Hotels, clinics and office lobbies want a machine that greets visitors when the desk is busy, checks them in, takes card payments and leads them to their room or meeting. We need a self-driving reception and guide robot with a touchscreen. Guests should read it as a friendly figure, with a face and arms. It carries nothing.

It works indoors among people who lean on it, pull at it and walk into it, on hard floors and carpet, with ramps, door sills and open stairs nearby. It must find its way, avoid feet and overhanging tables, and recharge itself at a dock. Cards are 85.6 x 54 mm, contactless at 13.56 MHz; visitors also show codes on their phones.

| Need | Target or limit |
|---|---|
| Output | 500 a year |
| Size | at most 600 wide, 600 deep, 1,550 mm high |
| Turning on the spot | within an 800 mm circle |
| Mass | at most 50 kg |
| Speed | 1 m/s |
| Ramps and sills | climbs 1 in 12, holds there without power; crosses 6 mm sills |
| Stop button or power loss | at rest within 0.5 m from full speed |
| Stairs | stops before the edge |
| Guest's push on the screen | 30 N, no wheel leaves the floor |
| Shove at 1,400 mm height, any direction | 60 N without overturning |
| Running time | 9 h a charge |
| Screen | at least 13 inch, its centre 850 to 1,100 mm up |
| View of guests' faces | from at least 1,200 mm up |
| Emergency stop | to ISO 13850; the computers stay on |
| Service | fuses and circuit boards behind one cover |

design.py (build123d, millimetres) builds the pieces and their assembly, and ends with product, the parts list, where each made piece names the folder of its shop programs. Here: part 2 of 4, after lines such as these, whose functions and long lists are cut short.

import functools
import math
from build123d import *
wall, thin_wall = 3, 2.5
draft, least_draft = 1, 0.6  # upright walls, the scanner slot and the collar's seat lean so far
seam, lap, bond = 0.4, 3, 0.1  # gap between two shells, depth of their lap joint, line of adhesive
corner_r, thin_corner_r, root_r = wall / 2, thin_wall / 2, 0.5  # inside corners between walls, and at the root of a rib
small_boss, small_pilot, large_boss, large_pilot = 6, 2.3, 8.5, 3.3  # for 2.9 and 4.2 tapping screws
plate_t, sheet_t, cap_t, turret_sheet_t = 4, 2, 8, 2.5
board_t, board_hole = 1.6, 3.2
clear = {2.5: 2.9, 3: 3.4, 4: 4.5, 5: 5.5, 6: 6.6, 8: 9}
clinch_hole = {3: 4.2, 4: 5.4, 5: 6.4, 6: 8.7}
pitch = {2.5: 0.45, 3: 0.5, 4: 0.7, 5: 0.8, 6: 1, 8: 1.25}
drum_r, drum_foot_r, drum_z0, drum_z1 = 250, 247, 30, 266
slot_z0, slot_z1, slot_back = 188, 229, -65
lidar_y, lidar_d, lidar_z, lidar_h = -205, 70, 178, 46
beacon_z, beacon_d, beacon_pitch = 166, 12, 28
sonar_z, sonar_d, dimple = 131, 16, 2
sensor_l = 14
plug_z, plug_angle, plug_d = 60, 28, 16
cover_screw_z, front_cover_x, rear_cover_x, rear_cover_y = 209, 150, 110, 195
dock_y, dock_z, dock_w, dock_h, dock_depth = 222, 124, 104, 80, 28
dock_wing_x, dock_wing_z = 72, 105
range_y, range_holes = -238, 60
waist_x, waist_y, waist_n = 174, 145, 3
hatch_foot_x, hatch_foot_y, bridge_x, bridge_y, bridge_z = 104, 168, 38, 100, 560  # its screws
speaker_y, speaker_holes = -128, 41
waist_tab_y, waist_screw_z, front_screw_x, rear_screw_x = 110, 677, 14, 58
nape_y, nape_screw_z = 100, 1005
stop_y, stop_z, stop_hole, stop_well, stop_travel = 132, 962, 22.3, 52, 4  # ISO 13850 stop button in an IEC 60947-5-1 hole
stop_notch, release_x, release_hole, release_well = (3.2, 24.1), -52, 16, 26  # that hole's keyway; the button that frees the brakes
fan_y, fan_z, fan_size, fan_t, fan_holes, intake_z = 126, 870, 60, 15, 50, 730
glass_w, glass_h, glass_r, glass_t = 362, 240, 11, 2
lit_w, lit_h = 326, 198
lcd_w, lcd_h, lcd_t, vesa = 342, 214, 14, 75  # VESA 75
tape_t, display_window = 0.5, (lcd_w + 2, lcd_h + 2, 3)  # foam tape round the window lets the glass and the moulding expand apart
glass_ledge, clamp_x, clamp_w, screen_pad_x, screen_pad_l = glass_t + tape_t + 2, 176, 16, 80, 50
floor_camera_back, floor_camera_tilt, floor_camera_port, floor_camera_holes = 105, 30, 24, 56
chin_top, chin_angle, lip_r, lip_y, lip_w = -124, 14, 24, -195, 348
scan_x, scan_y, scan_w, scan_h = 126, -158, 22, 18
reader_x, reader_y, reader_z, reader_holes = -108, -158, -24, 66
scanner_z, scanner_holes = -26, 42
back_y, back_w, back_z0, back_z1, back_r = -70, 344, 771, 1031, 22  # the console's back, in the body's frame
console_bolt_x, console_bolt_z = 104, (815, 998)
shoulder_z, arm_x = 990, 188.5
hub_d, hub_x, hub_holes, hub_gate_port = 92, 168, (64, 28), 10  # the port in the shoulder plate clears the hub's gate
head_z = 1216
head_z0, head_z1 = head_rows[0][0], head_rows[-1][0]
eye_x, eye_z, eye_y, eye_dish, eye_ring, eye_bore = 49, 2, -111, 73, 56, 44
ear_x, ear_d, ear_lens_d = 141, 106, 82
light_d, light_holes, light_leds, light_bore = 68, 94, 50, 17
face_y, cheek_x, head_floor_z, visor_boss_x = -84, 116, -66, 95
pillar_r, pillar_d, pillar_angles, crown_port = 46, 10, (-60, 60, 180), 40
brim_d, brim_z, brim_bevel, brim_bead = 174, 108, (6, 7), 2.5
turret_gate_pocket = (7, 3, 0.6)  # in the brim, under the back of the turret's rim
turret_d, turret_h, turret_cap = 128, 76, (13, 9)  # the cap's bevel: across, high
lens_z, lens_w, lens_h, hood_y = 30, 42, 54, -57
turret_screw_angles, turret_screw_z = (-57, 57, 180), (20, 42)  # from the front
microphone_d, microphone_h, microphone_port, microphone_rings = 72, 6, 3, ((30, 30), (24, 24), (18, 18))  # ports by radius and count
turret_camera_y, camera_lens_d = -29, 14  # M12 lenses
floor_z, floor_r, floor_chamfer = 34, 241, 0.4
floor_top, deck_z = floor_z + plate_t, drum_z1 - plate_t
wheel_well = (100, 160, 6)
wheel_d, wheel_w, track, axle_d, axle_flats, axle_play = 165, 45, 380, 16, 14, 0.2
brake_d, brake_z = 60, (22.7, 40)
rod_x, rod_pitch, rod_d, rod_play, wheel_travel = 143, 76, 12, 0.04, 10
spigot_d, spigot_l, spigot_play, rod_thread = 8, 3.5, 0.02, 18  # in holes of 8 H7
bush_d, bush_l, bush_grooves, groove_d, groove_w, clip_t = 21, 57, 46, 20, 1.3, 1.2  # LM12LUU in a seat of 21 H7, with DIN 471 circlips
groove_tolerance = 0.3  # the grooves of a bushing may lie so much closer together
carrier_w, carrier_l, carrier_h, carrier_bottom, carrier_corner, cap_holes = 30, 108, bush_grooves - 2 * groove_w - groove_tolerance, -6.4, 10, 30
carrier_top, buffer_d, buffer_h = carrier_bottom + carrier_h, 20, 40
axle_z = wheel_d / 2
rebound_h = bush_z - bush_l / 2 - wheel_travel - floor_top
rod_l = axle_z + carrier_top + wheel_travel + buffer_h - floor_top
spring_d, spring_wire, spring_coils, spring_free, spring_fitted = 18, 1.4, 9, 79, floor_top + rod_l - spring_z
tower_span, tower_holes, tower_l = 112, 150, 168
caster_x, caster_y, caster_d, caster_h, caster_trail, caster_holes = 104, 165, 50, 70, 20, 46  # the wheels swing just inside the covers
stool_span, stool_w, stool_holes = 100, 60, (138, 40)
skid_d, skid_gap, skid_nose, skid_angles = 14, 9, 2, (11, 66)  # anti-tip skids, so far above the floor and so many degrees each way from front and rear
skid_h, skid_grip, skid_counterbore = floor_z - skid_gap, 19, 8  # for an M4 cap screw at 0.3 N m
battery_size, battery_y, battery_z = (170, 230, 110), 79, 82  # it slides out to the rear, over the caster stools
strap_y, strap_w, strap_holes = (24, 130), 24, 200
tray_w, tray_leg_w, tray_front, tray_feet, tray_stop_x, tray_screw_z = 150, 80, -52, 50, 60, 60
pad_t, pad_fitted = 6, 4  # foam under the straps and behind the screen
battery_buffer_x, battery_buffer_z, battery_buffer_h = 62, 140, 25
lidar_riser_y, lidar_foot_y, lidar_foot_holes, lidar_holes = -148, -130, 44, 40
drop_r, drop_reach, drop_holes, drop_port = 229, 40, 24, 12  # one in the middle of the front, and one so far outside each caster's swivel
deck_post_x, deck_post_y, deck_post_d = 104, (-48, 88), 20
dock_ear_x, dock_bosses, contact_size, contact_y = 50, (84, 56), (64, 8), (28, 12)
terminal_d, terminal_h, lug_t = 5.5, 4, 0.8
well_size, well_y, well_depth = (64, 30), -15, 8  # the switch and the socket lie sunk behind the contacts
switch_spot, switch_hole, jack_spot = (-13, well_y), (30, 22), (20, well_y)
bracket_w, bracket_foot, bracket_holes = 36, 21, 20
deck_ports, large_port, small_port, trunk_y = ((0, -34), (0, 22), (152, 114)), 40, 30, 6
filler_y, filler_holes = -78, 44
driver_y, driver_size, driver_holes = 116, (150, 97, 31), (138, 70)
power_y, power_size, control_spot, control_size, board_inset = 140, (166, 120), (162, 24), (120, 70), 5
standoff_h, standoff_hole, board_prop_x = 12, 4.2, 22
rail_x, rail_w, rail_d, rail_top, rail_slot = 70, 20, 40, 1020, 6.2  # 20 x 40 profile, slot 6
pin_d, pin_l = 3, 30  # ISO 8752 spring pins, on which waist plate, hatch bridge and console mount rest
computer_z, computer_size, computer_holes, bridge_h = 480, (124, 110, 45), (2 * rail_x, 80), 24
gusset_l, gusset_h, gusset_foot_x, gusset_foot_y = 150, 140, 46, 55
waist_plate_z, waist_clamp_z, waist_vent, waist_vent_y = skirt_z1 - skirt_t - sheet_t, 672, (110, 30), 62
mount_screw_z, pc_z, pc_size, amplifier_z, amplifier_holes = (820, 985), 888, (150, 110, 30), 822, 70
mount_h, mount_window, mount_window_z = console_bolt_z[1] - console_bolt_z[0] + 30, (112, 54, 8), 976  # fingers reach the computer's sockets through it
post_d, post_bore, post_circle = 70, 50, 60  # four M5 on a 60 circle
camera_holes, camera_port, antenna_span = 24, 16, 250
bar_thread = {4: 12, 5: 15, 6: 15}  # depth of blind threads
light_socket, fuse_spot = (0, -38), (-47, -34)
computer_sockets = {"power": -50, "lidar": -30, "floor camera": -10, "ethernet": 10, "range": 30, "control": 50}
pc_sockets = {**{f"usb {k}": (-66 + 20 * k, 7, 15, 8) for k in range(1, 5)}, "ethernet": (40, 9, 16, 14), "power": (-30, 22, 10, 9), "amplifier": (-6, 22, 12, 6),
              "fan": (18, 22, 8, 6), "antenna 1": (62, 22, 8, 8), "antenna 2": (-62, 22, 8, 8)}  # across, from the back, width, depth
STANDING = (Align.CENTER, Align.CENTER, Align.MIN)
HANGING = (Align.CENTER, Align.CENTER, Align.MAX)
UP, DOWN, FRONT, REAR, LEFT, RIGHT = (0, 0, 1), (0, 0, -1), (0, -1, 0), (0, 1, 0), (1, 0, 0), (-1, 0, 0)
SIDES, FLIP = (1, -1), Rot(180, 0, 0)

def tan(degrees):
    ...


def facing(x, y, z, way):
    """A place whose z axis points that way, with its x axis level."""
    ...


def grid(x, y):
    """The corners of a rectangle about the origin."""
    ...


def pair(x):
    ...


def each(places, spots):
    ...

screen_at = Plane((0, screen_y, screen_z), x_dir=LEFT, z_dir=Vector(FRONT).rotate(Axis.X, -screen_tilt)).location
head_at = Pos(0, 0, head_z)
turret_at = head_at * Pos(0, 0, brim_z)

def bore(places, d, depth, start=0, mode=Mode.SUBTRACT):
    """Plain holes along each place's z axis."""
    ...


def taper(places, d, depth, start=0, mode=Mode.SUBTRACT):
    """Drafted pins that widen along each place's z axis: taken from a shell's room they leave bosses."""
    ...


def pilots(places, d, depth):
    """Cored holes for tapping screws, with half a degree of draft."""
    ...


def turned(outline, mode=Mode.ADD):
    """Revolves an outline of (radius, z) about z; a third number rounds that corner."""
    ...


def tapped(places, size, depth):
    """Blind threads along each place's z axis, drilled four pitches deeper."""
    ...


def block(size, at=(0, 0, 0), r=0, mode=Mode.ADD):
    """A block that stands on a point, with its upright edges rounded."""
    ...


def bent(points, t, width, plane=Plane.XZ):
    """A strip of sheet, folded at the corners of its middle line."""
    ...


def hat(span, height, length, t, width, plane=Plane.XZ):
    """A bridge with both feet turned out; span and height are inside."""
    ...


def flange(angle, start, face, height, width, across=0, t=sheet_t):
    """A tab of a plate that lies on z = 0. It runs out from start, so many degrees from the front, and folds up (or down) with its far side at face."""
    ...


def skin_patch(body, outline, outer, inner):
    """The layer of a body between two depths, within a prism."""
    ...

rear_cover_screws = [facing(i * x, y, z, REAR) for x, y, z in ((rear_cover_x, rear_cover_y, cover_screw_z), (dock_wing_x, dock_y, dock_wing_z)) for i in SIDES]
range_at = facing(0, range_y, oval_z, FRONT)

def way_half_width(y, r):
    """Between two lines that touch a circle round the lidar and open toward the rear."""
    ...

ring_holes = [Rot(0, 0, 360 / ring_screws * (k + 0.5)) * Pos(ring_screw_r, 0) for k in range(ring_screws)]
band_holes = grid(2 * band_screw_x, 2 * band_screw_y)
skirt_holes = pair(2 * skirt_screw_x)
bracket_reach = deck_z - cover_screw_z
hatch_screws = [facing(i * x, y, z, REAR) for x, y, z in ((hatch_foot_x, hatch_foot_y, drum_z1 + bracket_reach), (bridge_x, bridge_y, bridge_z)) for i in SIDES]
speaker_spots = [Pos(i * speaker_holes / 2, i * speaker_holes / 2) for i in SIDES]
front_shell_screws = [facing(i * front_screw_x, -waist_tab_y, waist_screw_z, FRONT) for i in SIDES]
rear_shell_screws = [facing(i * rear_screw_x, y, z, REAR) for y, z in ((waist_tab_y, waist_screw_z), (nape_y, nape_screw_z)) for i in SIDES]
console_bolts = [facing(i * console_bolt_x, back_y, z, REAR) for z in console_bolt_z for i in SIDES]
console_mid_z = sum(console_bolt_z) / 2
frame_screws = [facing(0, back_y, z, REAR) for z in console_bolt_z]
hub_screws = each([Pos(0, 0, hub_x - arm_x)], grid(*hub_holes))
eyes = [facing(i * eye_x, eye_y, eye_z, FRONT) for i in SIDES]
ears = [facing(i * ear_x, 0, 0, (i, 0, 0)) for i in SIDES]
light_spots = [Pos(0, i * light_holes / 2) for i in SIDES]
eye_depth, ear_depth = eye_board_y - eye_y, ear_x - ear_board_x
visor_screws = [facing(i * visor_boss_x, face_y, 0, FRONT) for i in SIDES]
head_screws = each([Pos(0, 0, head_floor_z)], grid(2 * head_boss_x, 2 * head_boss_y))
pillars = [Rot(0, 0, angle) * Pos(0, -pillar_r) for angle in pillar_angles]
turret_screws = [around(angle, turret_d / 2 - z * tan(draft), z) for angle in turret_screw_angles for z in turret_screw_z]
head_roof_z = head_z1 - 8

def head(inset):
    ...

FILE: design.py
def make_eye_ring():
    r, skirt = eye_ring / 2, light_d / 2 - 2
    with BuildPart() as ring:
        turned([(eye_bore / 2, 0), (r - 1.8, 0), (r - 1.6, -thin_wall - 1.6), (skirt - 1.8, -thin_wall - 1.6), (skirt - 1.5, -eye_depth), (skirt, -eye_depth),
                (skirt - 0.2, -thin_wall),
                (r, -thin_wall), (r - 0.1, 1.2), (r - 0.8, 2), (eye_bore / 2 + 0.8, 2), (eye_bore / 2, 1.2)])
    return ring.part


def make_eye_cup():
    r = eye_bore / 2 - bond
    with BuildPart() as cup:
        turned([(7.3, -1.2), (11.5, -0.4), (16, -1.2), (r - 1.8, -1.2), (r - 1.6, -4), (r, -4), (r - 0.1, 1), (17.5, 1), (17, 2), (15.5, 2), (15, 1), (12, 1.2),
                (11.5, 2), (10, 2), (7.3, 0.6)])
    return cup.part


def make_ear_bezel():
    r, lens = ear_d / 2, ear_lens_d / 2
    board_bosses = each([Pos(0, 0, -ear_depth)], light_spots)
    frame_bosses = each([Pos(0, 0, cheek_x - ear_x)], pair(light_holes))
    with BuildPart() as bezel:
        turned([(lens - 2, -3.5), (lens + 2, -3.5), (lens + 2.5, -1.5, 1), (r - 2, -2.6, 1), (r - 1.8, -12), (r, -12), (r - 0.2, -1.5), (r - 1.5, -0.3), (lens + 1.2, 1),
                (lens + 0.2, 0.5), (lens + 0.2, -1.7, 0.8), (lens - 2, -1.7)])
        taper(board_bosses, small_boss, ear_depth - 1.5, mode=Mode.ADD)
        taper(frame_bosses, small_boss, ear_x - cheek_x - 1.5, mode=Mode.ADD)
        pilots(board_bosses, small_pilot, ear_depth - 2.5)
        pilots(frame_bosses, small_pilot, ear_x - cheek_x - 2.5)
    return bezel.part


def make_ear_lens():
    r = ear_lens_d / 2
    with BuildPart() as lens:
        with BuildSketch(Plane.XZ):
            with BuildLine():
                Polyline((r, 0.6), (r, -1.3), (r - 0.3, -1.6), (r - 2.5, -1.6))
                TangentArc((0, 1), (r - 2.5, -1.6), tangent=(1, 0))
                Line((0, 1), (0, 3.2))
                TangentArc((0, 3.2), (r, 0.6), tangent=(1, 0))
            make_face()
        revolve()
    return lens.part


def brim_body(inset):
    r, low, (across, high) = brim_d / 2, -32, brim_bevel
    corners = [(r, -3 - high), (r - across, -3)]
    with BuildPart() as body:
        with BuildSketch(Plane.XZ) as side:
            Polygon((-10, low - 10), (r + 0.8, low - 10), *corners, (turret_d / 2 + 4, 0), (-10, 0), align=None)
            fillet([side.vertices().sort_by_distance(corner)[0] for corner in corners], 3)
            if inset:
                offset(amount=-inset, kind=Kind.INTERSECTION)
            with Locations((0, low)):
                Rectangle(brim_d, brim_d, align=Align.MIN, mode=Mode.INTERSECT)
        revolve()
    return body.part


def make_brim():
    pads, seat = each(pillars, [Pos(0, 0, head_z1 - brim_z)]), turret_d / 2 + 0.2
    with BuildPart() as brim:
        add(brim_body(0))
        add(brim_body(thin_wall), mode=Mode.SUBTRACT)
        add(Pos(0, 0, -brim_z) * head(-0.3), mode=Mode.SUBTRACT)
        turned([(seat, -1), (seat + 2.7, -1), (seat + 2.6, brim_bead - 1.2), (seat + 1.6, brim_bead), (seat + 0.2, brim_bead)])
        block(turret_gate_pocket, (0, turret_d / 2 - turret_gate_pocket[1] / 2 - 0.2, -turret_gate_pocket[2]), 1, mode=Mode.SUBTRACT)
        bore(pads, pillar_d, brim_z - head_z1 - 1, mode=Mode.ADD)
        bore(pads, clear[4], 10)
        bore([Pos(0, 0, -5)], crown_port, 10)
    return brim.part


def turret_body(inset):
    (across, high), r = turret_cap, turret_d / 2
    crease = (r - (turret_h - high) * tan(draft), turret_h - high)
    crown = (crease[0] - across, turret_h)
    with BuildPart() as body:
        with BuildSketch(Plane.XZ) as side:
            Polygon((-10, -10), (r + 10 * tan(draft), -10), crease, crown, (-10, turret_h), align=None)
            fillet(side.vertices().sort_by_distance(crease)[0], 3)
            fillet(side.vertices().sort_by_distance(crown)[0], 24)
            if inset:
                offset(amount=-inset, kind=Kind.INTERSECTION)
            with Locations((0, -bool(inset))):
                Rectangle(turret_d, turret_d, align=Align.MIN, mode=Mode.INTERSECT)
        revolve()
    return body.part


def lens_prism(grow, start=45, depth=25):
    with BuildPart() as prism:
        with BuildSketch(Plane.XZ.offset(start)):
            with Locations((0, lens_z)):
                SlotOverall(lens_h + 2 * grow, lens_w + 2 * grow, rotation=90)
        extrude(amount=depth)
    return prism.part


def make_turret(drilled=True):
    with BuildPart() as turret:
        add(turret_body(0))
        add(turret_body(thin_wall), mode=Mode.SUBTRACT)
        add(lens_prism(-3), mode=Mode.SUBTRACT)
        bore([spot for r, count in microphone_rings for spot in PolarLocations(r, count)], microphone_port, 5, start=turret_h - 4)
        if drilled:
            bore(turret_screws, clear[2.5], 6, start=-4)
    return turret.part


def lens_funnel(inset):
    with BuildPart() as funnel:
        for y, shrink in ((-turret_d / 2 - 3, 6.4), (hood_y - inset, 14)):
            with BuildSketch(Plane.XZ.offset(-y)):
                with Locations((0, lens_z)):
                    SlotOverall(lens_h - shrink - 2 * inset, lens_w - shrink - 2 * inset, rotation=90)
        loft(ruled=True)
    return funnel.part


def make_lens_hood():
    with BuildPart() as hood:
        add(lens_funnel(0))
        add(turret_body(-1), mode=Mode.INTERSECT)
        add(skin_patch(turret_body, lens_prism(0), -1.8, -bond))
        add(lens_funnel(2), mode=Mode.SUBTRACT)
        bore([facing(0, hood_y, lens_z, FRONT)], camera_lens_d + 1, 4, start=-1)
    return hood.part


# ---------------------------------------------------------------- chassis, all

caster_spots = [(i * caster_x, j * caster_y) for j in (-1, 1) for i in SIDES]
stools = [Pos(x, y) * Rot(0, 0, math.degrees(math.atan2(x, -y))) for x, y in caster_spots]
skids = [Rot(0, 0, end + i * angle) * Pos(0, skid_d / 2 - floor_r) for end in (0, 180) for angle in skid_angles for i in SIDES]
towers = [Pos(i * rod_x, 0) for i in SIDES]
rod_spots, tower_spots, cap_spots = ([Pos(0, i * length / 2) for i in SIDES] for length in (rod_pitch, tower_holes, cap_holes))
rods = each(towers, rod_spots)
straps = [Pos(0, y) for y in strap_y]
deck_posts = [Pos(i * deck_post_x, y) for y in deck_post_y for i in SIDES]
front_drop, stool_drop = Pos(0, -drop_r), Pos(0, -drop_reach)
lidar_feet = each([Pos(0, lidar_foot_y)], pair(lidar_foot_holes))
tray_rear = dock_y - plate_t
tray_screws = each([Pos(0, tray_front - 11), Pos(0, tray_rear + 11)], pair(tray_feet))
dock_at = facing(0, dock_y, dock_z, REAR)
dock_bolts = [facing(i * x, dock_y, z, REAR) for x, z in ((tray_feet / 2, tray_screw_z), (dock_ear_x, cover_screw_z)) for i in SIDES]
battery_buffers = [facing(i * battery_buffer_x, tray_rear, battery_buffer_z, REAR) for i in SIDES]
contacts = [Pos(0, y, dock_depth) for y in contact_y]
contact_spots = pair(contact_size[0] - 16)


def make_floor_plate(chamfered=True):
    with BuildPart() as plate:
        with BuildSketch() as outline:
            Circle(floor_r)
            with Locations(*pair(track + wheel_w - 1)):
                RectangleRounded(*wheel_well, mode=Mode.SUBTRACT)
            with Locations(*each(stools, [Pos(0, -25)])):
                SlotOverall(stool_span + 50, stool_span, rotation=90, mode=Mode.SUBTRACT)
            fillet([v for v in outline.vertices() if math.hypot(v.X, v.Y) > floor_r - 0.1 and abs(v.Y) > 1], 3)
        extrude(amount=plate_t)
        if chamfered:
            chamfer(plate.edges().filter_by(Plane.XY), floor_chamfer)
        bore(rods, spigot_d, plate_t)
        bore(deck_posts, clear[6], plate_t)
        bore(each(stools, grid(*stool_holes)) + each(towers, tower_spots) + tray_screws + lidar_feet + skids, 4, plate_t)
        bore(each([front_drop], pair(drop_holes)), 3, plate_t)
        bore([front_drop], drop_port, plate_t)
    return plate.part


def make_caster_stool():
    """Its outer edge carries a drop sensor, which looks down past the caster."""
    height = caster_h - floor_top
    with BuildPart() as stool:
        add(hat(stool_span, height, stool_holes[0] + 18, plate_t, stool_w))
        block((drop_holes + 14, 2 * drop_reach + 14 - stool_w, plate_t), (0, -stool_w / 2, height), 3)
        block((drop_port, 2 * drop_port, plate_t), (0, -drop_reach - drop_port / 2, height), 3, mode=Mode.SUBTRACT)
        bore(grid(*stool_holes), clear[4], plate_t)
        bore(grid(caster_holes, caster_holes), clear[5], caster_h)
        bore(each([stool_drop], pair(drop_holes)), 3, caster_h)
    return stool.part


def make_skid():
    """From its seat under the floor plate's edge. It meets the floor only when a shove lifts the far casters, and keeps the covers off it."""
    r = skid_d / 2
    with BuildPart() as skid:
        turned([(0, 0), (r - 0.5, 0), (r, 0.5), (r, skid_h, skid_nose), (0, skid_h)])
        bore([Pos()], clear[4], skid_h)
        bore([Pos()], skid_counterbore, skid_h - skid_grip, start=skid_grip)
    return skid.part


def make_spring_tower():
    with BuildPart() as tower:
        add(hat(tower_span, rod_l, tower_l, plate_t, carrier_w, Plane.YZ))
        bore(tower_spots, clear[4], plate_t)
        bore([*rod_spots, Pos()], clear[6], plate_t, start=rod_l)
    return tower.part


def pillar(d, length, size, depth):
    """A round bar, tapped at both ends."""
    with BuildPart() as bar:
        Cylinder(d / 2, length, align=STANDING)
        chamfer(bar.edges().filter_by(GeomType.CIRCLE), 0.5)
        tapped([Pos(), Pos(0, 0, length) * FLIP], size, depth)
    return bar.part


deck_post_l, pillar_l = deck_z - floor_top, head_roof_z - head_floor_z - sheet_t


def make_guide_rod():
    """From the end of its spigot, which sets the rod's place in the floor plate."""
    with BuildPart() as rod:
        add(pillar(rod_d - rod_play, spigot_l + rod_l, 6, rod_thread))
        r = (spigot_d - spigot_play) / 2
        turned([(r - 0.3, 0), (rod_d, 0), (rod_d, spigot_l + 0.5), ((rod_d - rod_play) / 2, spigot_l + 0.5), ((rod_d - rod_play) / 2 - 0.5, spigot_l), (r, spigot_l), (r, 0.3)],
               mode=Mode.SUBTRACT)
    return rod.part


def make_deck_post():
    return pillar(deck_post_d, deck_post_l, 6, bar_thread[6])


def make_wheel_carrier():
    """About the axle, whose flats lie between the roof of the slot and the cap."""
    with BuildPart() as carrier:
        block((carrier_w, carrier_l, carrier_h), (0, 0, carrier_bottom), carrier_corner)
        block((carrier_w, axle_d + axle_play, axle_flats), (0, 0, -axle_flats / 2), mode=Mode.SUBTRACT)
        bore(rod_spots, bush_d, carrier_h, start=carrier_bottom)
        chamfer([e for e in carrier.edges().filter_by(GeomType.CIRCLE) if abs(e.radius - bush_d / 2) < 0.01], 0.3)
        tapped(each(cap_spots, [Pos(0, 0, carrier_bottom)]), 6, bar_thread[6])
    return carrier.part


def make_axle_cap():
    with BuildPart() as cap:
        block((carrier_w, cap_holes + 18, cap_t), r=4)
        bore(cap_spots, clear[6], cap_t)
    return cap.part


def make_wheel_spring():
    with BuildPart() as spring:
        Cylinder(spring_d / 2, spring_fitted, align=STANDING)
        bore([Pos()], spring_d - 2 * spring_wire, spring_fitted)
    return spring.part


def make_battery_tray():
    """A bridge from front to rear, with two stops for the pack and wings for the straps. Its rear leg takes the dock bracket."""
    level, half, shelf = Pos(0, 0, -floor_top), sheet_t / 2, battery_z - floor_top - sheet_t
    front, rear, stop = tray_front + half, tray_rear - half, battery_y - battery_size[1] / 2
    with BuildPart() as tray:
        add(bent([(tray_front - 19, half), (front, half), (front, shelf + half), (rear, shelf + half), (rear, half), (tray_rear + 19, half)], sheet_t, tray_leg_w, Plane.YZ))
        block((tray_w, battery_size[1] - 16, sheet_t), (0, battery_y, shelf), 2)
        for y in strap_y:
            block((strap_holes + 16, strap_w, sheet_t), (0, y, shelf), 3)
        for i in SIDES:
            add(Pos(0, 0, shelf) * flange(0, -stop - 10, sheet_t - stop, 24, 24, i * tray_stop_x))
        bore(tray_screws, clear[4], sheet_t)
        bore(each(straps, pair(strap_holes)), clinch_hole[4], sheet_t, start=shelf)
        bore(each([level], dock_bolts[:2]), clinch_hole[4], sheet_t, start=-plate_t - sheet_t)
    return tray.part


def make_battery_strap():
    with BuildPart() as strap:
        add(hat(battery_size[0] + 1, battery_size[2] + pad_fitted, strap_holes + 16, sheet_t, strap_w))
        bore(pair(strap_holes), clear[4], sheet_t)
    return strap.part


def make_lidar_bracket():
    shelf = lidar_z - floor_top - plate_t / 2
    with BuildPart() as bracket:
        add(bent([(lidar_foot_y + 10, plate_t / 2), (lidar_riser_y, plate_t / 2), (lidar_riser_y, shelf), (lidar_y - 29, shelf)], plate_t, lidar_d - 6, Plane.YZ))
        bore(lidar_feet, clear[4], plate_t)
        bore(each([Pos(0, lidar_y)], grid(lidar_holes, lidar_holes)), clear[3], lidar_z)
        bore([Pos(0, lidar_y)], 20, lidar_z)
    return bracket.part


def make_dock_bracket():
    """A flat door behind the battery, screwed to the tray below and to two brackets of the deck above."""
    in_panel = dock_at.inverse()
    with BuildPart() as bracket:
        with BuildSketch():
            RectangleRounded(2 * dock_wing_x + 20, dock_h + 4, 5)
            RectangleRounded(tray_feet + 20, dock_z - tray_screw_z + 10, 5, align=(Align.CENTER, Align.MAX))
            with Locations(*pair(2 * dock_ear_x)):
                RectangleRounded(24, cover_screw_z - dock_z + 10, 5, align=(Align.CENTER, Align.MIN))
            RectangleRounded(dock_bosses[0] - 16, dock_h - 12, 5, mode=Mode.SUBTRACT)
        extrude(amount=-plate_t)
        bore(grid(*dock_bosses), clear[4], plate_t, start=-plate_t)
        bore(each([in_panel], dock_bolts), clear[5], plate_t, start=-plate_t)
        bore(each([in_panel], battery_buffers), clear[6], plate_t)
        bore(each([in_panel], rear_cover_screws[2:]), 4, plate_t, start=-plate_t)
    return bracket.part


def dock_cup(inset):
    with BuildPart() as cup:
        with BuildSketch():
            RectangleRounded(dock_w - 2 * inset, dock_h - 2 * inset, 8 - inset)
        extrude(amount=dock_depth - inset, taper=draft)
        fillet(cup.edges().group_by(Axis.Z)[-1], 4 - inset)
        with BuildSketch(Plane.XY.offset(dock_depth - well_depth - inset)):
            with Locations((0, well_y)):
                RectangleRounded(well_size[0] + 2 * inset, well_size[1] + 2 * inset, 3 + inset)
        extrude(amount=well_depth + 1, taper=-draft, mode=Mode.SUBTRACT)
        _, floor, top = cup.faces().filter_by(Plane.XY).sort_by(Axis.Z)
        fillet(floor.edges(), thin_corner_r + inset)
        fillet(top.inner_wires()[0].edges(), thin_corner_r + thin_wall - inset)
    return cup.part


def make_dock_panel():
    with BuildPart() as panel:
        add(dock_cup(0))
        add(dock_cup(thin_wall), mode=Mode.SUBTRACT)
        taper(grid(*dock_bosses), large_boss, dock_depth - 1, mode=Mode.ADD)
        pilots(grid(*dock_bosses), large_pilot, dock_depth - thin_wall)
        bore(each(contacts, contact_spots), clear[3], 5, start=-4)
        bore(contacts, terminal_d + 1, 5, start=-4)
        bore([Pos(*jack_spot)], 8.2, dock_depth)
        block((*switch_hole, dock_depth), (*switch_spot, 0), mode=Mode.SUBTRACT)
    return panel.part


def make_dock_contact():
    """The outer screws hold it to the panel; the middle one clamps its lead, metal on metal."""
    with BuildPart() as contact:
        with BuildSketch():
            SlotOverall(*contact_size)
        extrude(amount=plate_t)
        bore([*contact_spots, Pos()], 3, plate_t)
    return contact.part

# ---------------------------------------------------------------- deck and column, all

cover_brackets = [Pos(i * front_cover_x, slot_back + wall) for i in SIDES]
cover_brackets += [Pos(i * x, y) * Rot(0, 0, 180) for x, y in ((rear_cover_x, rear_cover_y), (dock_ear_x, tray_rear)) for i in SIDES]
hatch_brackets = [Pos(i * hatch_foot_x, hatch_foot_y) for i in SIDES]
filler_screws = each([Pos(0, filler_y)], pair(filler_holes))
bracket_spots = each([Pos(0, bracket_foot)], pair(bracket_holes))
hatch_feet = each(hatch_brackets, each([Pos(0, -bracket_foot)], pair(bracket_holes)))
rails = [Pos(i * rail_x, 0) for i in SIDES]
rail_cores = [Pos(0, i * rail_d / 4) for i in SIDES]
gussets = [Rot(0, 0, angle) for angle in (0, 180)]
gusset_feet = [Pos(gusset_foot_x, i * gusset_foot_y) for i in SIDES]
gusset_clamps = [facing(rail_x - rail_w / 2, i * rail_d / 4, gusset_h - 12, RIGHT) for i in SIDES]
waist_clamps = [facing(i * (rail_x + rail_w / 2), j * rail_d / 4, waist_clamp_z, (i, 0, 0)) for i in SIDES for j in SIDES]
mount_clamps = [facing(i * rail_x, -rail_d / 2, z, FRONT) for z in mount_screw_z for i in SIDES]
power_at, control_at = Pos(0, power_y), Pos(*control_spot) * Rot(0, 0, 90)
power_holes, control_holes = (grid(w - 2 * board_inset, h - 2 * board_inset) for w, h in (power_size, control_size))
power_holes += [Pos(i * board_prop_x, i * (power_size[1] / 2 - board_inset)) for i in SIDES]  # beside the plugs in the middle of its long edges
standoffs = each([power_at], power_holes) + each([control_at], control_holes)
driver_screws = each([Pos(0, driver_y)], grid(*driver_holes))
computer_at = facing(0, rail_d / 2, computer_z, REAR)
computer_clamps = each([computer_at], grid(*computer_holes))
bridge_clamps = [facing(i * rail_x, rail_d / 2, bridge_z, REAR) for i in SIDES]
waist_pins = [facing(i * (rail_x + rail_w / 2), 0, waist_plate_z - pin_d / 2, (i, 0, 0)) for i in SIDES]
bridge_pins = [facing(i * rail_x, rail_d / 2, bridge_z - (bridge_h + pin_d) / 2, REAR) for i in SIDES]
mount_pins = [facing(i * rail_x, -rail_d / 2, console_mid_z - (mount_h + pin_d) / 2, FRONT) for i in SIDES]
pin_holes = [(Pos(-rail_x, 0, -drum_z1) * pins[0], depth) for pins, depth in ((waist_pins, rail_w), (bridge_pins, rail_d / 2), (mount_pins, rail_d / 2))]
post_holes = list(PolarLocations(post_circle / 2, 4, 45, rotate=False))
post_l = head_z + head_floor_z - rail_top - plate_t
pc_at, amplifier_at = facing(0, -rail_d / 2 - sheet_t, pc_z, FRONT), facing(0, -rail_d / 2, amplifier_z, REAR)
left_arm_at, right_arm_at = facing(arm_x, 0, shoulder_z, LEFT), facing(-arm_x, 0, shoulder_z, RIGHT)
shoulder_screws = each([left_arm_at, right_arm_at], hub_screws)
eye_cameras = [facing(i * eye_x, face_y, eye_z, FRONT) for i in SIDES]
turret_camera = facing(0, turret_camera_y, lens_z, FRONT)
camera_spots = [Pos(i * camera_holes / 2, i * camera_holes / 2) for i in SIDES]
ear_screws = each(ears, each([Pos(0, 0, cheek_x - ear_x)], pair(light_holes)))


def make_deck():
    with BuildPart() as deck:
        Cylinder(floor_r, plate_t, align=STANDING)
        bore([Pos(*spot) for spot in deck_ports], large_port, plate_t)
        bore(deck_posts, clear[6], plate_t)
        bore(each(rails, rail_cores), clear[5], plate_t)
        bore(each(gussets, gusset_feet), clinch_hole[5], plate_t)
        bore(each(cover_brackets, bracket_spots) + hatch_feet + driver_screws + filler_screws, clear[4], plate_t)
        bore(ring_holes, clinch_hole[4], plate_t)
        bore(standoffs, standoff_hole, plate_t)
    return deck.part


def make_cover_bracket():
    with BuildPart() as bracket:
        add(bent([(bracket_foot + 9, -plate_t / 2), (plate_t / 2, -plate_t / 2), (plate_t / 2, -bracket_reach - 10)], plate_t, bracket_w, Plane.YZ))
        bore(bracket_spots, 4, plate_t, start=-plate_t)
        bore([facing(0, 0, -bracket_reach, REAR)], 4, plate_t)
    return bracket.part


def make_slot_filler():
    """Hangs from the deck and closes the lidar's way through the front cover. Drawn in the body's frame."""
    low, web, top = slot_z0, slot_back + wall + sheet_t, deck_z - sheet_t / 2
    narrow, wide = (way_half_width(y, lidar_d / 2) for y in (lidar_y, slot_back))
    with BuildPart() as filler:
        add(bent([(lidar_y + 20, low), (web, low), (web, top), (filler_y - 10, top)], sheet_t, 2 * wide, Plane.YZ))
        with BuildSketch():
            for i in SIDES:
                Polygon(*[(i * narrow, lidar_y), (i * wide, lidar_y), (i * wide, slot_back)][::i], align=None)
        extrude(amount=slot_z1, mode=Mode.SUBTRACT)
        bore([Pos(0, lidar_y)], lidar_d + 3, slot_z1)
        bore(filler_screws, clinch_hole[4], sheet_t, start=deck_z - sheet_t)
    return filler.part


def make_hatch_bridge():
    level = Pos(0, 0, -bridge_z)
    with BuildPart() as bridge:
        add(Pos(0, rail_d / 2) * hat(2 * bridge_x + 36, bridge_y - rail_d / 2 - sheet_t, 2 * rail_x + rail_w, sheet_t, bridge_h, Plane.XY))
        bore(each([level], bridge_clamps), clear[5], sheet_t)
        bore(each([level], hatch_screws[2:]), clinch_hole[4], sheet_t, start=-sheet_t)
    return bridge.part


def rail_section():
    """20 x 40 with six slots, two screw ports and a hollow."""
    lip, half = 1.8, rail_slot / 2
    slot = [(half, 1), (half, -lip), (5.5, -lip), (5.5, -3.2), (2.3, -6.5), (-2.3, -6.5), (-5.5, -3.2), (-5.5, -lip), (-half, -lip), (-half, 1)]
    with BuildSketch() as profile:
        RectangleRounded(rail_w, rail_d, 1.5)
        with Locations(*[core * Rot(0, 0, angle) * Pos(0, rail_w / 2) for core, end in zip(rail_cores, (0, 180)) for angle in (90, end, -90)]):
            Polygon(*slot, align=None, mode=Mode.SUBTRACT)
        with Locations(*rail_cores):
            Circle((5 - pitch[5]) / 2, mode=Mode.SUBTRACT)
        Polygon((8, -2.5), (8, 2.5), (5.5, 2.5), (2, 6), (-2, 6), (-5.5, 2.5), (-8, 2.5), (-8, -2.5), (-5.5, -2.5), (-2, -6), (2, -6), (5.5, -2.5), align=None,
                mode=Mode.SUBTRACT)
    return profile.sketch


def make_column_rail():
    length = rail_top - drum_z1
    with BuildPart() as rail:
        extrude(rail_section(), amount=length)
        for start in (0, length - bar_thread[5]):
            bore(rail_cores, 5, bar_thread[5], start=start)
        for place, depth in pin_holes:
            bore([place], pin_d, depth, start=-depth)
    return rail.part


def make_gusset():
    with BuildPart() as gusset:
        add(flange(90, gusset_foot_x - 10, rail_x - rail_w / 2, gusset_h, gusset_l))
        with BuildSketch(Plane.YZ):
            Polygon((-gusset_l / 2, 0), (gusset_l / 2, 0), (gusset_l / 2, 20), (rail_d / 2, gusset_h), (-rail_d / 2, gusset_h), (-gusset_l / 2, 20), align=None)
        extrude(amount=rail_x, mode=Mode.INTERSECT)
        bore(gusset_feet + gusset_clamps, clear[5], sheet_t)
    return gusset.part


def make_waist_plate():
    level, rail_face, root = Pos(0, 0, -waist_plate_z), rail_x + rail_w / 2, 3 * sheet_t
    tabs = [(0, 0, 50), (180, rear_screw_x, 24), (180, -rear_screw_x, 24)]
    with BuildPart() as plate:
        with BuildSketch():
            RectangleRounded(2 * waist_x - 22, 2 * waist_y - 22, 103)
            with Locations(*pair(2 * (rail_face + root - rail_w))):
                RectangleRounded(2 * rail_w, rail_d + 24, 2, mode=Mode.SUBTRACT)
            with Locations(*[(0, i * waist_vent_y) for i in SIDES]):
                SlotOverall(*waist_vent, mode=Mode.SUBTRACT)
            for angle, across, width in tabs:
                with Locations(Rot(0, 0, angle) * Pos(across, root - waist_tab_y)):
                    Rectangle(width + root, 60, align=(Align.CENTER, Align.MAX), mode=Mode.SUBTRACT)
        extrude(amount=sheet_t)
        for angle, across, width in tabs:
            add(flange(angle, waist_tab_y - root, waist_tab_y, waist_screw_z + 10 - waist_plate_z, width, across))
        for angle in (90, -90):
            add(flange(angle, rail_face + root, rail_face, waist_clamp_z + 10 - waist_plate_z, rail_d))
        bore([Pos(0, trunk_y)], small_port, sheet_t)
        bore(band_holes + skirt_holes, clinch_hole[4], sheet_t)
        bore(each([level], rear_shell_screws[:2]), clinch_hole[4], sheet_t, start=-sheet_t)
        bore(each([level], front_shell_screws), clear[4], sheet_t, start=-sheet_t)
        bore(each([level], waist_clamps), clear[5], sheet_t)
    return plate.part


def make_shoulder_plate():
    level, half = Pos(0, 0, -rail_top), rear_screw_x + 30
    with BuildPart() as plate:
        block((2 * half, nape_y + 45, plate_t), (0, nape_y / 2 - 32.5, 0), 4)
        for angle in (90, -90):
            add(flange(angle, half - 5, hub_x, shoulder_z - hub_holes[1] / 2 - 12 - rail_top, hub_holes[0] + 20, t=plate_t))
        add(flange(180, nape_y - 15, nape_y, nape_screw_z - 10 - rail_top, 2 * rear_screw_x + 30, t=plate_t))
        bore([Pos()], large_port, plate_t)
        bore(each(rails, rail_cores) + post_holes, clear[5], plate_t)
        bore(each([level], shoulder_screws), clear[4], plate_t, start=-plate_t)
        bore(each([level], [left_arm_at, right_arm_at]), hub_gate_port, plate_t, start=hub_x - arm_x - plate_t)
        bore(each([level], rear_shell_screws[2:]), clinch_hole[4], plate_t, start=-plate_t)
    return plate.part


def make_console_mount():
    """Drawn upright about the middle of the console's four bolts, on the body's axis."""
    level = Pos(0, 0, -console_mid_z)
    with BuildPart() as mount:
        add(Pos(0, back_y + wall) * hat(2 * rail_x + 30, -back_y - wall - rail_d / 2 - sheet_t, 2 * console_bolt_x + 24, sheet_t, mount_h, Plane.XY))
        bore(each([level], console_bolts), clear[6], sheet_t, start=wall)
        bore(each([level], mount_clamps), clear[5], sheet_t)
        with BuildSketch(Plane(level * facing(0, -rail_d / 2, mount_window_z, FRONT))):
            RectangleRounded(*mount_window)
        extrude(amount=sheet_t, mode=Mode.SUBTRACT)
        bore(each([level * pc_at], grid(vesa, vesa)), clear[4], sheet_t, start=-sheet_t)
        bore(each([level * pc_at], [Pos()]), 56, sheet_t, start=-sheet_t)
        bore(each([level * amplifier_at], pair(amplifier_holes)), clinch_hole[3], sheet_t, start=-sheet_t)
    return mount.part


def make_screen_frame():
    """Backs the screen through foam pads, which take up its bending error, and carries the nuts of the console's bolts. Drawn in the body's frame."""
    width, foot_y, web = 2 * console_bolt_x + 28, back_y - wall - sheet_t / 2, -lcd_t - sheet_t - pad_fitted - sheet_t / 2
    top, bottom = ((screen_at * Pos(0, y, web)).position for y in (vesa / 2 + 18, -vesa))
    line = [(foot_y, console_bolt_z[1] - 14), (foot_y, top.Z), (top.Y, top.Z), (bottom.Y, bottom.Z), (foot_y, console_bolt_z[0] + 22), (foot_y, console_bolt_z[0] - 14)]
    with BuildPart() as frame:
        add(bent(line, sheet_t, width, Plane.YZ))
        for a, b in (line[1:3], line[3:5]):
            a, b = Vector(0, *a), Vector(0, *b)
            with BuildSketch(Plane((a + b) / 2, x_dir=LEFT, z_dir=(b - a).cross(Vector(LEFT)))):
                RectangleRounded(width - 70, (b - a).length - 44, 10)
            extrude(amount=sheet_t, both=True, mode=Mode.SUBTRACT)
        bore([screen_at], 50, sheet_t, start=web - sheet_t / 2)
        bore(console_bolts, clinch_hole[6], sheet_t, start=-wall - sheet_t)
        bore(frame_screws, clinch_hole[3], sheet_t, start=-wall - sheet_t)
    return frame.part


def make_screen_clamp():
    """Lies across the display's back; its ends stand behind the console's ledge, so that the screen can't fall out."""
    length, height = 2 * clamp_x + sheet_t, lcd_t - glass_ledge + sheet_t
    with BuildPart() as clamp:
        with BuildSketch(Plane.XZ):
            with Locations((0, height - sheet_t)):
                RectangleRounded(length, 2 * height, 2 * sheet_t)
                RectangleRounded(length - 2 * sheet_t, 2 * (height - sheet_t), sheet_t, mode=Mode.SUBTRACT)
                Rectangle(length, height, align=(Align.CENTER, Align.MAX), mode=Mode.INTERSECT)
        extrude(amount=clamp_w / 2, both=True)
        bore(pair(vesa), clear[4], sheet_t, start=-sheet_t)
    return clamp.part


def make_neck_post():
    with BuildPart() as post:
        Cylinder(post_d / 2, post_l, align=STANDING)
        bore([Pos()], post_bore, post_l)
        chamfer(post.edges().filter_by(GeomType.CIRCLE).filter_by(lambda e: e.radius > post_circle / 2), 0.5)
        tapped(post_holes + each(post_holes, [Pos(0, 0, post_l) * FLIP]), 5, bar_thread[5])
    return post.part


def make_head_frame():
    level, cheek_w = Pos(0, 0, -head_floor_z), light_holes + 16
    with BuildPart() as frame:
        block((2 * cheek_x - 16, cheek_w, sheet_t))
        for angle in (90, -90):
            add(flange(angle, cheek_x - 10, cheek_x, 12 - head_floor_z, cheek_w))
        add(flange(0, cheek_w / 2, -face_y, -head_floor_z, 70))
        with BuildSketch(Plane(level * facing(0, face_y, eye_z, FRONT))):
            RectangleRounded(2 * visor_boss_x + 16, 46, 6)
        extrude(amount=-sheet_t)
        with BuildSketch(Plane.YZ):
            with Locations((0, -head_floor_z - 20)):
                RectangleRounded(60, 52, 8)
        extrude(amount=cheek_x, both=True, mode=Mode.SUBTRACT)
        bore([Pos()], small_port, sheet_t)
        bore(post_holes, clear[5], sheet_t)
        bore(pillars + each([level], head_screws), clear[4], sheet_t)
        bore(each([level], visor_screws + ear_screws + each(eye_cameras, camera_spots)), clear[3], sheet_t, start=-sheet_t)
        bore(each([level], eye_cameras), camera_port, sheet_t, start=-sheet_t)
    return frame.part


def make_head_pillar():
    return pillar(pillar_d, pillar_l, 4, bar_thread[4])


def make_turret_bracket():
    t = turret_sheet_t
    reach, height = turret_d / 2 - thin_wall - 0.3 - t / 2, turret_screw_z[1] + 6
    with BuildPart() as bracket:
        with BuildSketch():
            Circle(22)
            with Locations(*[Rot(0, 0, angle) for angle in turret_screw_angles]):
                Rectangle(20, pillar_r + 8, align=(Align.CENTER, Align.MAX))
            Circle(11, mode=Mode.SUBTRACT)
        extrude(amount=t)
        for angle in turret_screw_angles:
            add(Rot(0, 0, angle - 90) * bent([(pillar_r, t / 2), (reach, t / 2), (reach - height * tan(draft), height)], t, 11))
        add(flange(0, 15, -turret_camera_y, lens_z + 18, 34, t=t))
        bore(pillars, clear[4], t)
        bore(turret_screws, 2.5, 8, start=-8)
        bore(each([turret_camera], camera_spots), clear[3], t, start=-t)
        bore([turret_camera], camera_port, t, start=-t)
    return bracket.part


# ---------------------------------------------------------------- circuit boards, all

def make_power_board():
    with BuildPart() as board:
        block((*power_size, board_t), r=3)
        bore(power_holes, board_hole, board_t)
        bore([Pos(*fuse_spot)], 2.4, board_t)  # peg of the ATO fuse holder
    return board.part


def make_control_board():
    with BuildPart() as board:
        block((*control_size, board_t), r=3)
        bore(control_holes, board_hole, board_t)
    return board.part


def make_light_board():
    with BuildPart() as board:
        with BuildSketch():
            Circle(light_d / 2)
            SlotOverall(light_holes + 12, 12, rotation=90)
        extrude(amount=board_t)
        bore([Pos()], light_bore, board_t)
        bore(light_spots, board_hole, board_t)
    return board.part


# ---------------------------------------------------------------- bought parts, to their catalogue sizes

heads = {"ISO4762": {3: (5.5, 3), 4: (7, 4), 5: (8.5, 5), 6: (10, 6)}, "ISO7380": {2.5: (4.7, 1.4), 3: (5.7, 1.65), 4: (7.6, 2.2), 5: (9.5, 2.75), 6: (10.5, 3.3)},
         "TAPPING": {2.9: (5.5, 2.4), 4.2: (8, 3.5)}}
clinch_body = {3: (6.3, 1.5), 4: (7.9, 2), 5: (8.7, 2), 6: (11, 4)}


def screw_sizes(standard):
    kind, size = standard.split()
    return kind, *map(float, size.lstrip("M").split("x"))


@functools.cache
def make_screw(standard):
    kind, d, length = screw_sizes(standard)
    head_d, head_h = heads[kind][d]
    crown, rim = {"ISO4762": (0.45, 0.9), "ISO7380": (0.24, 0.2), "TAPPING": (0.33, 0.5)}[kind]
    tip, point = (0.1 * d, 0.8 * d) if kind == "TAPPING" else (0.38 * d, 0.12 * d)
    with BuildPart() as screw:
        turned([(0, -length), (tip, -length), (d / 2, point - length), (d / 2, 0), (head_d / 2, 0), (head_d / 2, rim * head_h), (crown * head_d, head_h), (0, head_h)])
        with BuildSketch(Plane.XY.offset(head_h)):
            RegularPolygon(0.7 * crown * head_d, 6)
        extrude(amount=-head_h / 2, mode=Mode.SUBTRACT)
    return screw.part


def make_nut(d, flats, height):
    with BuildPart() as nut:
        with BuildSketch():
            RegularPolygon(flats / 2, 6, major_radius=False)
            Circle(d / 2, mode=Mode.SUBTRACT)
        extrude(amount=height)
    return nut.part


def sleeve(*steps, bore_d=0):
    """A round part from steps of (diameter, from z, to z)."""
    with BuildPart() as part:
        for d, z0, z1 in steps:
            bore([Pos()], d, z1 - z0, start=z0, mode=Mode.ADD)
        if bore_d:
            Cylinder(bore_d / 2, 400, mode=Mode.SUBTRACT)
    return part.part


def make_clinch_nut(size):
    return sleeve((clinch_hole[size], -0.9, 0), (clinch_body[size][0], 0, clinch_body[size][1]), bore_d=size)


def make_grommet(hole, t):
    return sleeve((hole + 5, -1.5, 0), (hole, 0, t), (hole + 5, t, t + 1.5), bore_d=hole - 4)


def make_slot_nut():
    """Its origin lies on the rail's face. A sprung ball on the slot's floor keeps it where it is put."""
    with BuildPart() as nut:
        with BuildSketch(Plane.XZ):
            Polygon((2.9, -0.5), (2.9, -1.8), (5, -1.8), (5, -3.2), (2.9, -5.4), (-2.9, -5.4), (-5, -3.2), (-5, -1.8), (-2.9, -1.8), (-2.9, -0.5), align=None)
        extrude(amount=6, both=True)
        bore([Pos()], 5, 6, start=-6)
        bore([Pos(0, 4.4)], 2.4, 1.2, start=-6.5, mode=Mode.ADD)
    return nut.part


# The hub motor's z axis points outward from the middle of the tyre.
hub_bearing_z, hub_bearing_d, hub_bearing_w, rim_d, stator_d = (-21, 9), 35, 10, 134, 112


def make_motor_stator():
    shoulder, end = rod_x + carrier_w / 2 - track / 2, rod_x - carrier_w / 2 - 6 - track / 2
    with BuildPart() as stator:
        turned([(4, end), (axle_d / 2, end), (axle_d / 2, shoulder), (8.5, shoulder), (8.5, brake_z[1]), (0, brake_z[1]), (0, -5), (4, -5)])
        with Locations(*[Pos(0, i * (axle_flats / 2 + 2), shoulder) for i in SIDES]):
            Box(2 * axle_d, 4, shoulder - end, align=HANGING, mode=Mode.SUBTRACT)
        bore([Pos()], stator_d - 36, 4, start=-3, mode=Mode.ADD)
        with BuildSketch(Plane.XY.offset(-13)):
            Circle(stator_d / 2)
            Circle(stator_d / 2 - 20, mode=Mode.SUBTRACT)
            with PolarLocations(stator_d / 2 - 6, 27):
                Rectangle(16, 4, mode=Mode.SUBTRACT)
        extrude(amount=24)
    return stator.part


def make_motor_rotor():
    """Its outer wall is the brake's friction face, and carries a cap over the brake."""
    seat, inside, half = hub_bearing_d / 2 + 0.05, stator_d / 2 + 0.7, wheel_w / 2
    cap, lid = brake_d / 2 + 1, brake_z[1] + 1
    with BuildPart() as rotor:
        turned([(9, -half), (28, -half), (34, 3 - half), (rim_d / 2 - 4, 3 - half), (rim_d / 2, -half), (rim_d / 2, half), (rim_d / 2 - 4, half - 3), (cap + 3, half - 3),
                (cap + 2, lid + 2), (0, lid + 2), (0, lid), (cap, lid), (cap, half), (9, half),
                (9, 19.5), (seat, 19.5), (seat, 9), (23, 9), (26, 15), (inside, 15), (inside, -16), (26, -16), (23, -11), (seat, -11), (seat, -21.1), (9, -21.1)])
    return rotor.part


def make_wheel_brake():
    return sleeve((brake_d, *brake_z), bore_d=17)


def make_tyre():
    with BuildPart() as tyre:
        add(sleeve((wheel_d, -wheel_w / 2, wheel_w / 2), bore_d=rim_d))
        fillet(tyre.edges().filter_by(GeomType.CIRCLE).group_by(SortBy.RADIUS)[-1], 8)
        for z in (-8, 6):
            add(sleeve((wheel_d + 2, z, z + 2), bore_d=wheel_d - 4), mode=Mode.SUBTRACT)
    return tyre.part


def make_caster_plate():
    with BuildPart() as plate:
        block((caster_holes + 14, caster_holes + 14, 2.5), (0, 0, caster_h - 2.5), 6)
        add(sleeve((38, caster_h - 8, caster_h - 2.5), (10, caster_h - 13.1, caster_h - 8), (16, caster_h - 15, caster_h - 13.1)))
        bore(grid(caster_holes, caster_holes), clear[5], caster_h)
    return plate.part


def make_caster_fork():
    crown, axle = caster_h - 13, caster_d / 2
    with BuildPart() as fork:
        with BuildSketch(Plane.YZ):
            Polygon((-13, crown), (caster_trail - 7, axle - 7), (caster_trail + 7, axle - 7), (caster_trail + 8, axle + 6), (14, crown), align=None)
        extrude(amount=13, both=True)
        Box(21, 200, 200, mode=Mode.SUBTRACT)
        add(sleeve((40, crown, crown + 5), bore_d=10.1))
        bore([facing(-13, caster_trail, axle, LEFT)], 6, 26, mode=Mode.ADD)
    return fork.part


def make_caster_wheel():
    with BuildPart() as wheel:
        add(sleeve((caster_d, -10, 10), bore_d=6.1))
        fillet(wheel.edges().filter_by(GeomType.CIRCLE).group_by(SortBy.RADIUS)[-1], 4)
    return wheel.part


def make_battery():
    with BuildPart() as battery:
        block(battery_size)
        fillet(battery.edges(), 5)
        block((44, 16, 10), (0, 90, battery_size[2]), 2)
    return battery.part


def make_pad(length, width):
    """Foam at its free thickness, under the face that it sticks to."""
    with BuildPart() as pad:
        block((length, width, pad_t), (0, 0, -pad_t))
    return pad.part


def make_lidar():
    with BuildPart() as lidar:
        turned([(0, 0), (lidar_d / 2, 0), (lidar_d / 2, 17), (lidar_d / 2 - 1.5, 19), (32, 19), (32, 22), (31, 22), (30, lidar_h - 4), (27, lidar_h), (0, lidar_h)])
        bore(grid(lidar_holes, lidar_holes), 3, 8)
        block((12, 6, 6), (0, 0, -6))
    return lidar.part


def module(flange_size, holes, size, body_size, hanging=False):
    """A unit with a flange on z = 0 that screws go through."""
    with BuildPart() as unit:
        block(flange_size, (0, 0, -flange_size[2] * hanging), 2)
        block(body_size, (0, 0, -body_size[2] * hanging), 2)
        bore(holes, size, 20, start=-10)
    return unit.part


def make_range_sensor():
    with BuildPart() as sensor:
        add(module((range_holes + 10, 18, board_t), pair(range_holes), board_hole, (14, 8, 8), hanging=True))
        block((34, 14, 6), r=3)
    return sensor.part


def make_floor_camera():
    """Stands on the inside of the console's underside, with its window in the port; y points to the front."""
    with BuildPart() as camera:
        with Locations(Pos(0, -3, 3) * Rot(floor_camera_tilt, 0, 0)):
            Box(42, 24, 44)
        split(bisect_by=Plane.XY)
        block((floor_camera_holes + 10, 34, 6), r=3)
        bore([Pos()], floor_camera_port - 1, wall, start=-wall, mode=Mode.ADD)
        bore(pair(floor_camera_holes), 3, 6)
    return camera.part


def make_wheel_driver():
    """Hangs from z = 0, with a row of sockets toward the front."""
    with BuildPart() as driver:
        block(driver_size, (0, 0, -driver_size[2]), 3)
        for x in (-55, -18, 18, 55):
            block((26, 8, 12), (x, -driver_size[1] / 2 - 4, -24))
        bore(grid(*driver_holes), 4, 10, start=-10)
    return driver.part


def make_navigation_computer():
    width, depth, height = computer_size
    with BuildPart() as computer:
        add(module((computer_holes[0] + 14, depth, sheet_t), grid(*computer_holes), clear[5], computer_size))
        with Locations((0, 0, height)), GridLocations(10, 1, 11, 1):
            Box(5, depth, 10, align=HANGING, mode=Mode.SUBTRACT)
        for x in computer_sockets.values():
            block((16, 4, 12), (-x, -depth / 2 - 2, 10))
    return computer.part


def make_interface_computer():
    with BuildPart() as computer:
        block(pc_size, r=4)
        for x, z, width, depth in pc_sockets.values():
            block((width, 4, depth), (x, pc_size[1] / 2 + 2, z - depth / 2))
        block((70, 12, 4), (0, 0, pc_size[2]))
        bore(grid(vesa, vesa), 4, 8)
    return computer.part


def make_glass_tape():
    with BuildPart() as tape:
        block((glass_w, glass_h, tape_t), (0, 0, -glass_t - tape_t), glass_r)
        block((*display_window[:2], tape_t), (0, 0, -glass_t - tape_t), display_window[2], mode=Mode.SUBTRACT)
    return tape.part


def make_touch_glass():
    with BuildPart() as glass:
        block((glass_w, glass_h, glass_t), (0, 0, -glass_t), glass_r)
        block((lit_w, lit_h, glass_t), (0, 0, -glass_t), mode=Mode.SUBTRACT)
    return glass.part


def make_display():
    with BuildPart() as display:
        block((lit_w, lit_h, glass_t), (0, 0, -glass_t))
        block((lcd_w, lcd_h, lcd_t - glass_t), (0, 0, -lcd_t), 2)
        block((30, 12, 8), (0, 0, -lcd_t - 8))
        bore(grid(vesa, vesa), 4, 8, start=-lcd_t)
    return display.part


def make_code_scanner():
    reach = (scan_y - chin_top) * tan(chin_angle) - scanner_z - 0.5
    with BuildPart() as scanner:
        block((scan_w, scan_h, reach + 5), r=1.2)
        split(bisect_by=Plane(Pos(0, 0, reach) * Rot(chin_angle, 0, 0)), keep=Keep.BOTTOM)
        add(module((scanner_holes + 10, 14, sheet_t), pair(scanner_holes), board_hole, (30, 24, 20), hanging=True))
    return scanner.part


def make_speaker():
    with BuildPart() as speaker:
        block((speaker_holes + 9, speaker_holes + 9, sheet_t), (0, 0, -sheet_t), 5)
        turned([(0, -24), (15, -24), (15, -13), (22, -sheet_t), (23, -sheet_t), (23, 4), (21, 4), (21, 0), (6, -6), (0, -4)])
        bore(speaker_spots, board_hole, sheet_t, start=-sheet_t)
    return speaker.part


def make_fan():
    with BuildPart() as fan:
        block((fan_size, fan_size, fan_t), (0, 0, -fan_t), 4)
        bore([Pos()], fan_size - 3, fan_t, start=-fan_t)
        bore([Pos()], 26, fan_t - 1, start=-fan_t, mode=Mode.ADD)
        with Locations((0, 0, 1 - fan_t)), PolarLocations(20.5, 4):
            Box(17, 3, 2)
        with Locations((0, 0, -6.5)), PolarLocations(19.5, 7):
            Box(15, 13, 1, rotation=(35, 0, 0))
        bore(grid(fan_holes, fan_holes), clear[4], fan_t, start=-fan_t)
    return fan.part


def make_camera():
    with BuildPart() as camera:
        block((32, 32, 8), r=2)
        turned([(0, 8), (camera_lens_d / 2, 8), (camera_lens_d / 2, 27), (5, 27), (4.5, 25.5), (0, 26.5)])
        block((9, 5, 5), (0, 0, -5))
        bore(camera_spots, 3, 7)
    return camera.part


def make_main_switch():
    width, height = switch_hole
    with BuildPart() as switch:
        block((width, height, 24), (0, 0, -24))
        block((width + 3, height + 3, 2), r=1.5)
        with BuildSketch(Plane.XZ):
            Polygon((-11, 2), (11, 2), (11, 6), (0, 3.5), (-11, 3), align=None)
        extrude(amount=8, both=True)
        with BuildSketch(Plane.XZ):
            Polygon(*[(i * x, z) for i in SIDES for x, z in ((width / 2, -9), (width / 2 + 0.5, -thin_wall))[::i]], align=None)
        extrude(amount=4, both=True)
    return switch.part


def make_release_button():
    r = release_hole / 2
    with BuildPart() as button:
        turned([(0, -22), (r - 0.1, -22), (r - 0.1, 0), (r + 2, 0), (r + 2, 2), (r - 2, 2), (r - 2, 4), (0, 4.5)])
        with BuildSketch(Plane.XZ):
            Polygon(*[(i * x, z) for i in SIDES for x, z in ((r - 0.5, -10), (r + 0.4, -wall))[::i]], align=None)
        extrude(amount=1.5, both=True)
    return button.part


def make_stop_body():
    with BuildPart() as body:
        add(sleeve((22, -18, 0), (30, 0, 8), bore_d=14.1))
        block((stop_notch[0] - 0.2, 3, wall), (0, stop_notch[1] - stop_hole / 2 - 1.8, -wall))
    return body.part


def make_stop_head():
    with BuildPart() as mushroom:
        turned([(0, -8), (7, -8), (7, 8 + stop_travel), (19, 8 + stop_travel), (20, 14), (20, 19), (17, 23), (9, 25.5), (0, 26)])
    return mushroom.part


def make_stop_contacts():
    with BuildPart() as contacts_block:
        block((30, 40, 40), (0, 0, -wall - 40), 3)
        bore([Pos()], 22, 17, start=-wall - 17)
    return contacts_block.part


def make_antenna():
    with BuildPart() as antenna:
        block((24, 60, 8), r=6)
    return antenna.part


def make_bush():
    end, outer = bush_l / 2, bush_grooves / 2
    inner = outer - groove_w
    return sleeve((bush_d, -end, -outer), (groove_d, -outer, -inner), (bush_d, -inner, inner), (groove_d, inner, outer), (bush_d, outer, end), bore_d=rod_d)


def make_circlip():
    with BuildPart() as clip:
        add(sleeve((groove_d + 6, 0, clip_t), bore_d=groove_d))
        block((groove_d, 3, clip_t), (groove_d / 2, 0, 0), mode=Mode.SUBTRACT)
    return clip.part


def make_spring_pin():
    """From the face of the rail, out of which a third stands."""
    return sleeve((pin_d, -2 * pin_l / 3, pin_l / 3), bore_d=pin_d - 1.2)


def make_terminal_spacer():
    return sleeve((terminal_d, -terminal_h, 0), bore_d=board_hole)


def make_ring_lug():
    with BuildPart() as lug:
        add(sleeve((terminal_d, 0, lug_t)))
        block((8, 3, lug_t), (4, 0, 0))
        block((6, 4, 4), (9, 0, 0), 1)
        bore([Pos()], board_hole, lug_t)
    return lug.part


def make_buffer(height):
    with BuildPart() as buffer:
        Cylinder(buffer_d / 2, height, align=HANGING)
        bore([Pos()], 6, 8, start=-8)
    return buffer.part


def make_charge_socket():
    with BuildPart() as socket:
        add(sleeve((6.5, -13, -8), (8, -8, 0), (10, 0, 2)))
        bore([Pos()], 5.6, 9, start=-7)
    return socket.part


def make_rebound_ring():
    return sleeve((bush_d + 1, 0, rebound_h), bore_d=rod_d - 0.3)


def make_hub_bearing():  # 6003-2RS
    return sleeve((hub_bearing_d, 0, hub_bearing_w), bore_d=17)


def make_standoff():
    return sleeve((standoff_hole, 0, standoff_h), bore_d=3)


def make_drop_sensor():
    return module((drop_holes + 10, 12, sheet_t), pair(drop_holes), board_hole, (15, 12, 12))

def make_amplifier():
    return module((amplifier_holes + 10, 44, sheet_t), pair(amplifier_holes), board_hole, (58, 44, 16))


def make_card_reader():
    return module((reader_holes + 10, 44, board_t), pair(reader_holes), board_hole, (50, 30, 8), hanging=True)


def make_docking_eye():
    return sleeve((beacon_d, -sensor_l, 0))


def make_sonar():
    r = sonar_d / 2
    with BuildPart() as sonar:
        turned([(0, -sensor_l), (r, -sensor_l), (r, bond), (r + 1.5, bond), (r + 1.5, 0.5), (r + 0.5, 0.8), (r / 2, 0.8 - dimple), (0, 0.8 - dimple)])
    return sonar.part


def make_service_plug():
    r, catch = plug_d / 2 - 0.1, -wall - 0.3
    with BuildPart() as plug:
        turned([(0, 0.8 - dimple), (r - 2, 0.8 - dimple), (r - 1, 0.8), (r + 2, 0.8), (r + 2, 0.1), (r, 0.1), (r, catch), (r + 0.5, catch), (r - 0.3, -7), (r - 1, -7),
                (r - 1, -0.4 - dimple), (0, -0.4 - dimple)])
        with Locations((0, 0, -0.4 - dimple)), PolarLocations(r, 4):
            Box(4, 2, 7, align=HANGING, mode=Mode.SUBTRACT)
    return plug.part


def make_microphone_array():
    with BuildPart() as array:
        Cylinder(microphone_d / 2, microphone_h, align=HANGING)
        bore([Pos()], microphone_d - 5, 4, start=-4)
    return array.part


# ---------------------------------------------------------------- where everything stands

def lifted(places, z):
    return each(places, [Pos(0, 0, z)])


def under(places, z):
    """Upside down at that height, for what goes in from behind."""
    return each(places, [Pos(0, 0, z) * FLIP])


carriers = lifted(towers, axle_z)
motors = [facing(i * track / 2, 0, axle_z, (i, 0, 0)) for i in SIDES]
casters = [Pos(x, y) for x, y in caster_spots]
caster_wheels = [facing(x, y + caster_trail, caster_d / 2, LEFT) for x, y in caster_spots]
caster_bolts = each(stools, grid(caster_holes, caster_holes))
on_floor, on_deck, on_shoulders = Pos(0, 0, floor_top), Pos(0, 0, drum_z1), Pos(0, 0, rail_top + plate_t)
board_z = deck_z + standoff_h
light_boards = each([head_at], lifted(eyes, -eye_depth - board_t) + lifted(ears, -ear_depth - board_t))
cameras = each([head_at], eye_cameras) + [turret_at * turret_camera]
microphone_at = turret_at * Pos(0, 0, turret_h - thin_wall - bond)
antennas = each([on_shoulders], pair(antenna_span))
rail_clamps = each([on_deck], each(gussets, gusset_clamps)) + waist_clamps + mount_clamps + computer_clamps + bridge_clamps
dock_well = dock_at * Pos(0, 0, dock_depth - well_depth)
terminals = each([dock_at], contacts)
lugs = each(terminals, [Pos(0, 0, -terminal_h) * FLIP])
drop_sensors = [on_floor * front_drop, *lifted(each(stools, [stool_drop]), caster_h + plate_t)]
circlips = lifted(rods, axle_z + carrier_top) + under(rods, axle_z + carrier_bottom - groove_tolerance)

# Every machine screw of the chassis, deck and column goes in with medium thread lock; those of the covers go in dry.
screws = {
    "Caster screw": ("ISO4762 M5x14", lifted(caster_bolts, caster_h + plate_t)),
    "Stool screw": ("ISO4762 M4x8", lifted(each(stools, grid(*stool_holes)), floor_top + plate_t)),
    "Skid screw, thread lock": ("ISO4762 M4x25", under(skids, floor_z - skid_grip)),
    "Floor screw": ("ISO7380 M6x16", under(rods + deck_posts, floor_z)),
    "Axle screw": ("ISO4762 M6x20", under(each(carriers, cap_spots), -axle_flats / 2 - cap_t)),
    "Buffer screw": ("ISO4762 M6x10", lifted(towers, floor_top + rod_l + plate_t) + lifted(battery_buffers, plate_t)),
    "Rod screw": ("ISO4762 M6x16", lifted(rods, floor_top + rod_l + plate_t)),
    "Tower screw": ("ISO4762 M4x8", lifted(each(towers, tower_spots), floor_top + plate_t)),
    "Drop sensor screw": ("ISO7380 M3x6", lifted(each(drop_sensors, pair(drop_holes)), sheet_t)),
    "Lidar screw": ("ISO4762 M3x10", under(each([Pos(0, lidar_y)], grid(lidar_holes, lidar_holes)), lidar_z - plate_t)),
    "Bracket screw": ("ISO4762 M4x8", lifted(lidar_feet, floor_top + plate_t)),
    "Tray screw": ("ISO4762 M4x6", lifted(tray_screws, floor_top + sheet_t)),
    "Strap screw": ("ISO4762 M4x8", lifted(each(straps, pair(strap_holes)), battery_z + sheet_t)),
    "Contact screw": ("ISO7380 M3x6", under(each([dock_at], each(contacts, contact_spots)), -thin_wall)),
    "Terminal screw": ("ISO7380 M3x8", lifted(lugs, lug_t)),
    "Dock bolt": ("ISO4762 M4x10", dock_bolts),
    "Dock screw": ("TAPPING 4.2x16", under(each([dock_at], grid(*dock_bosses)), -plate_t)),
    "Range sensor screw": ("TAPPING 2.9x9.5", under(each([range_at], pair(range_holes)), -board_t)),
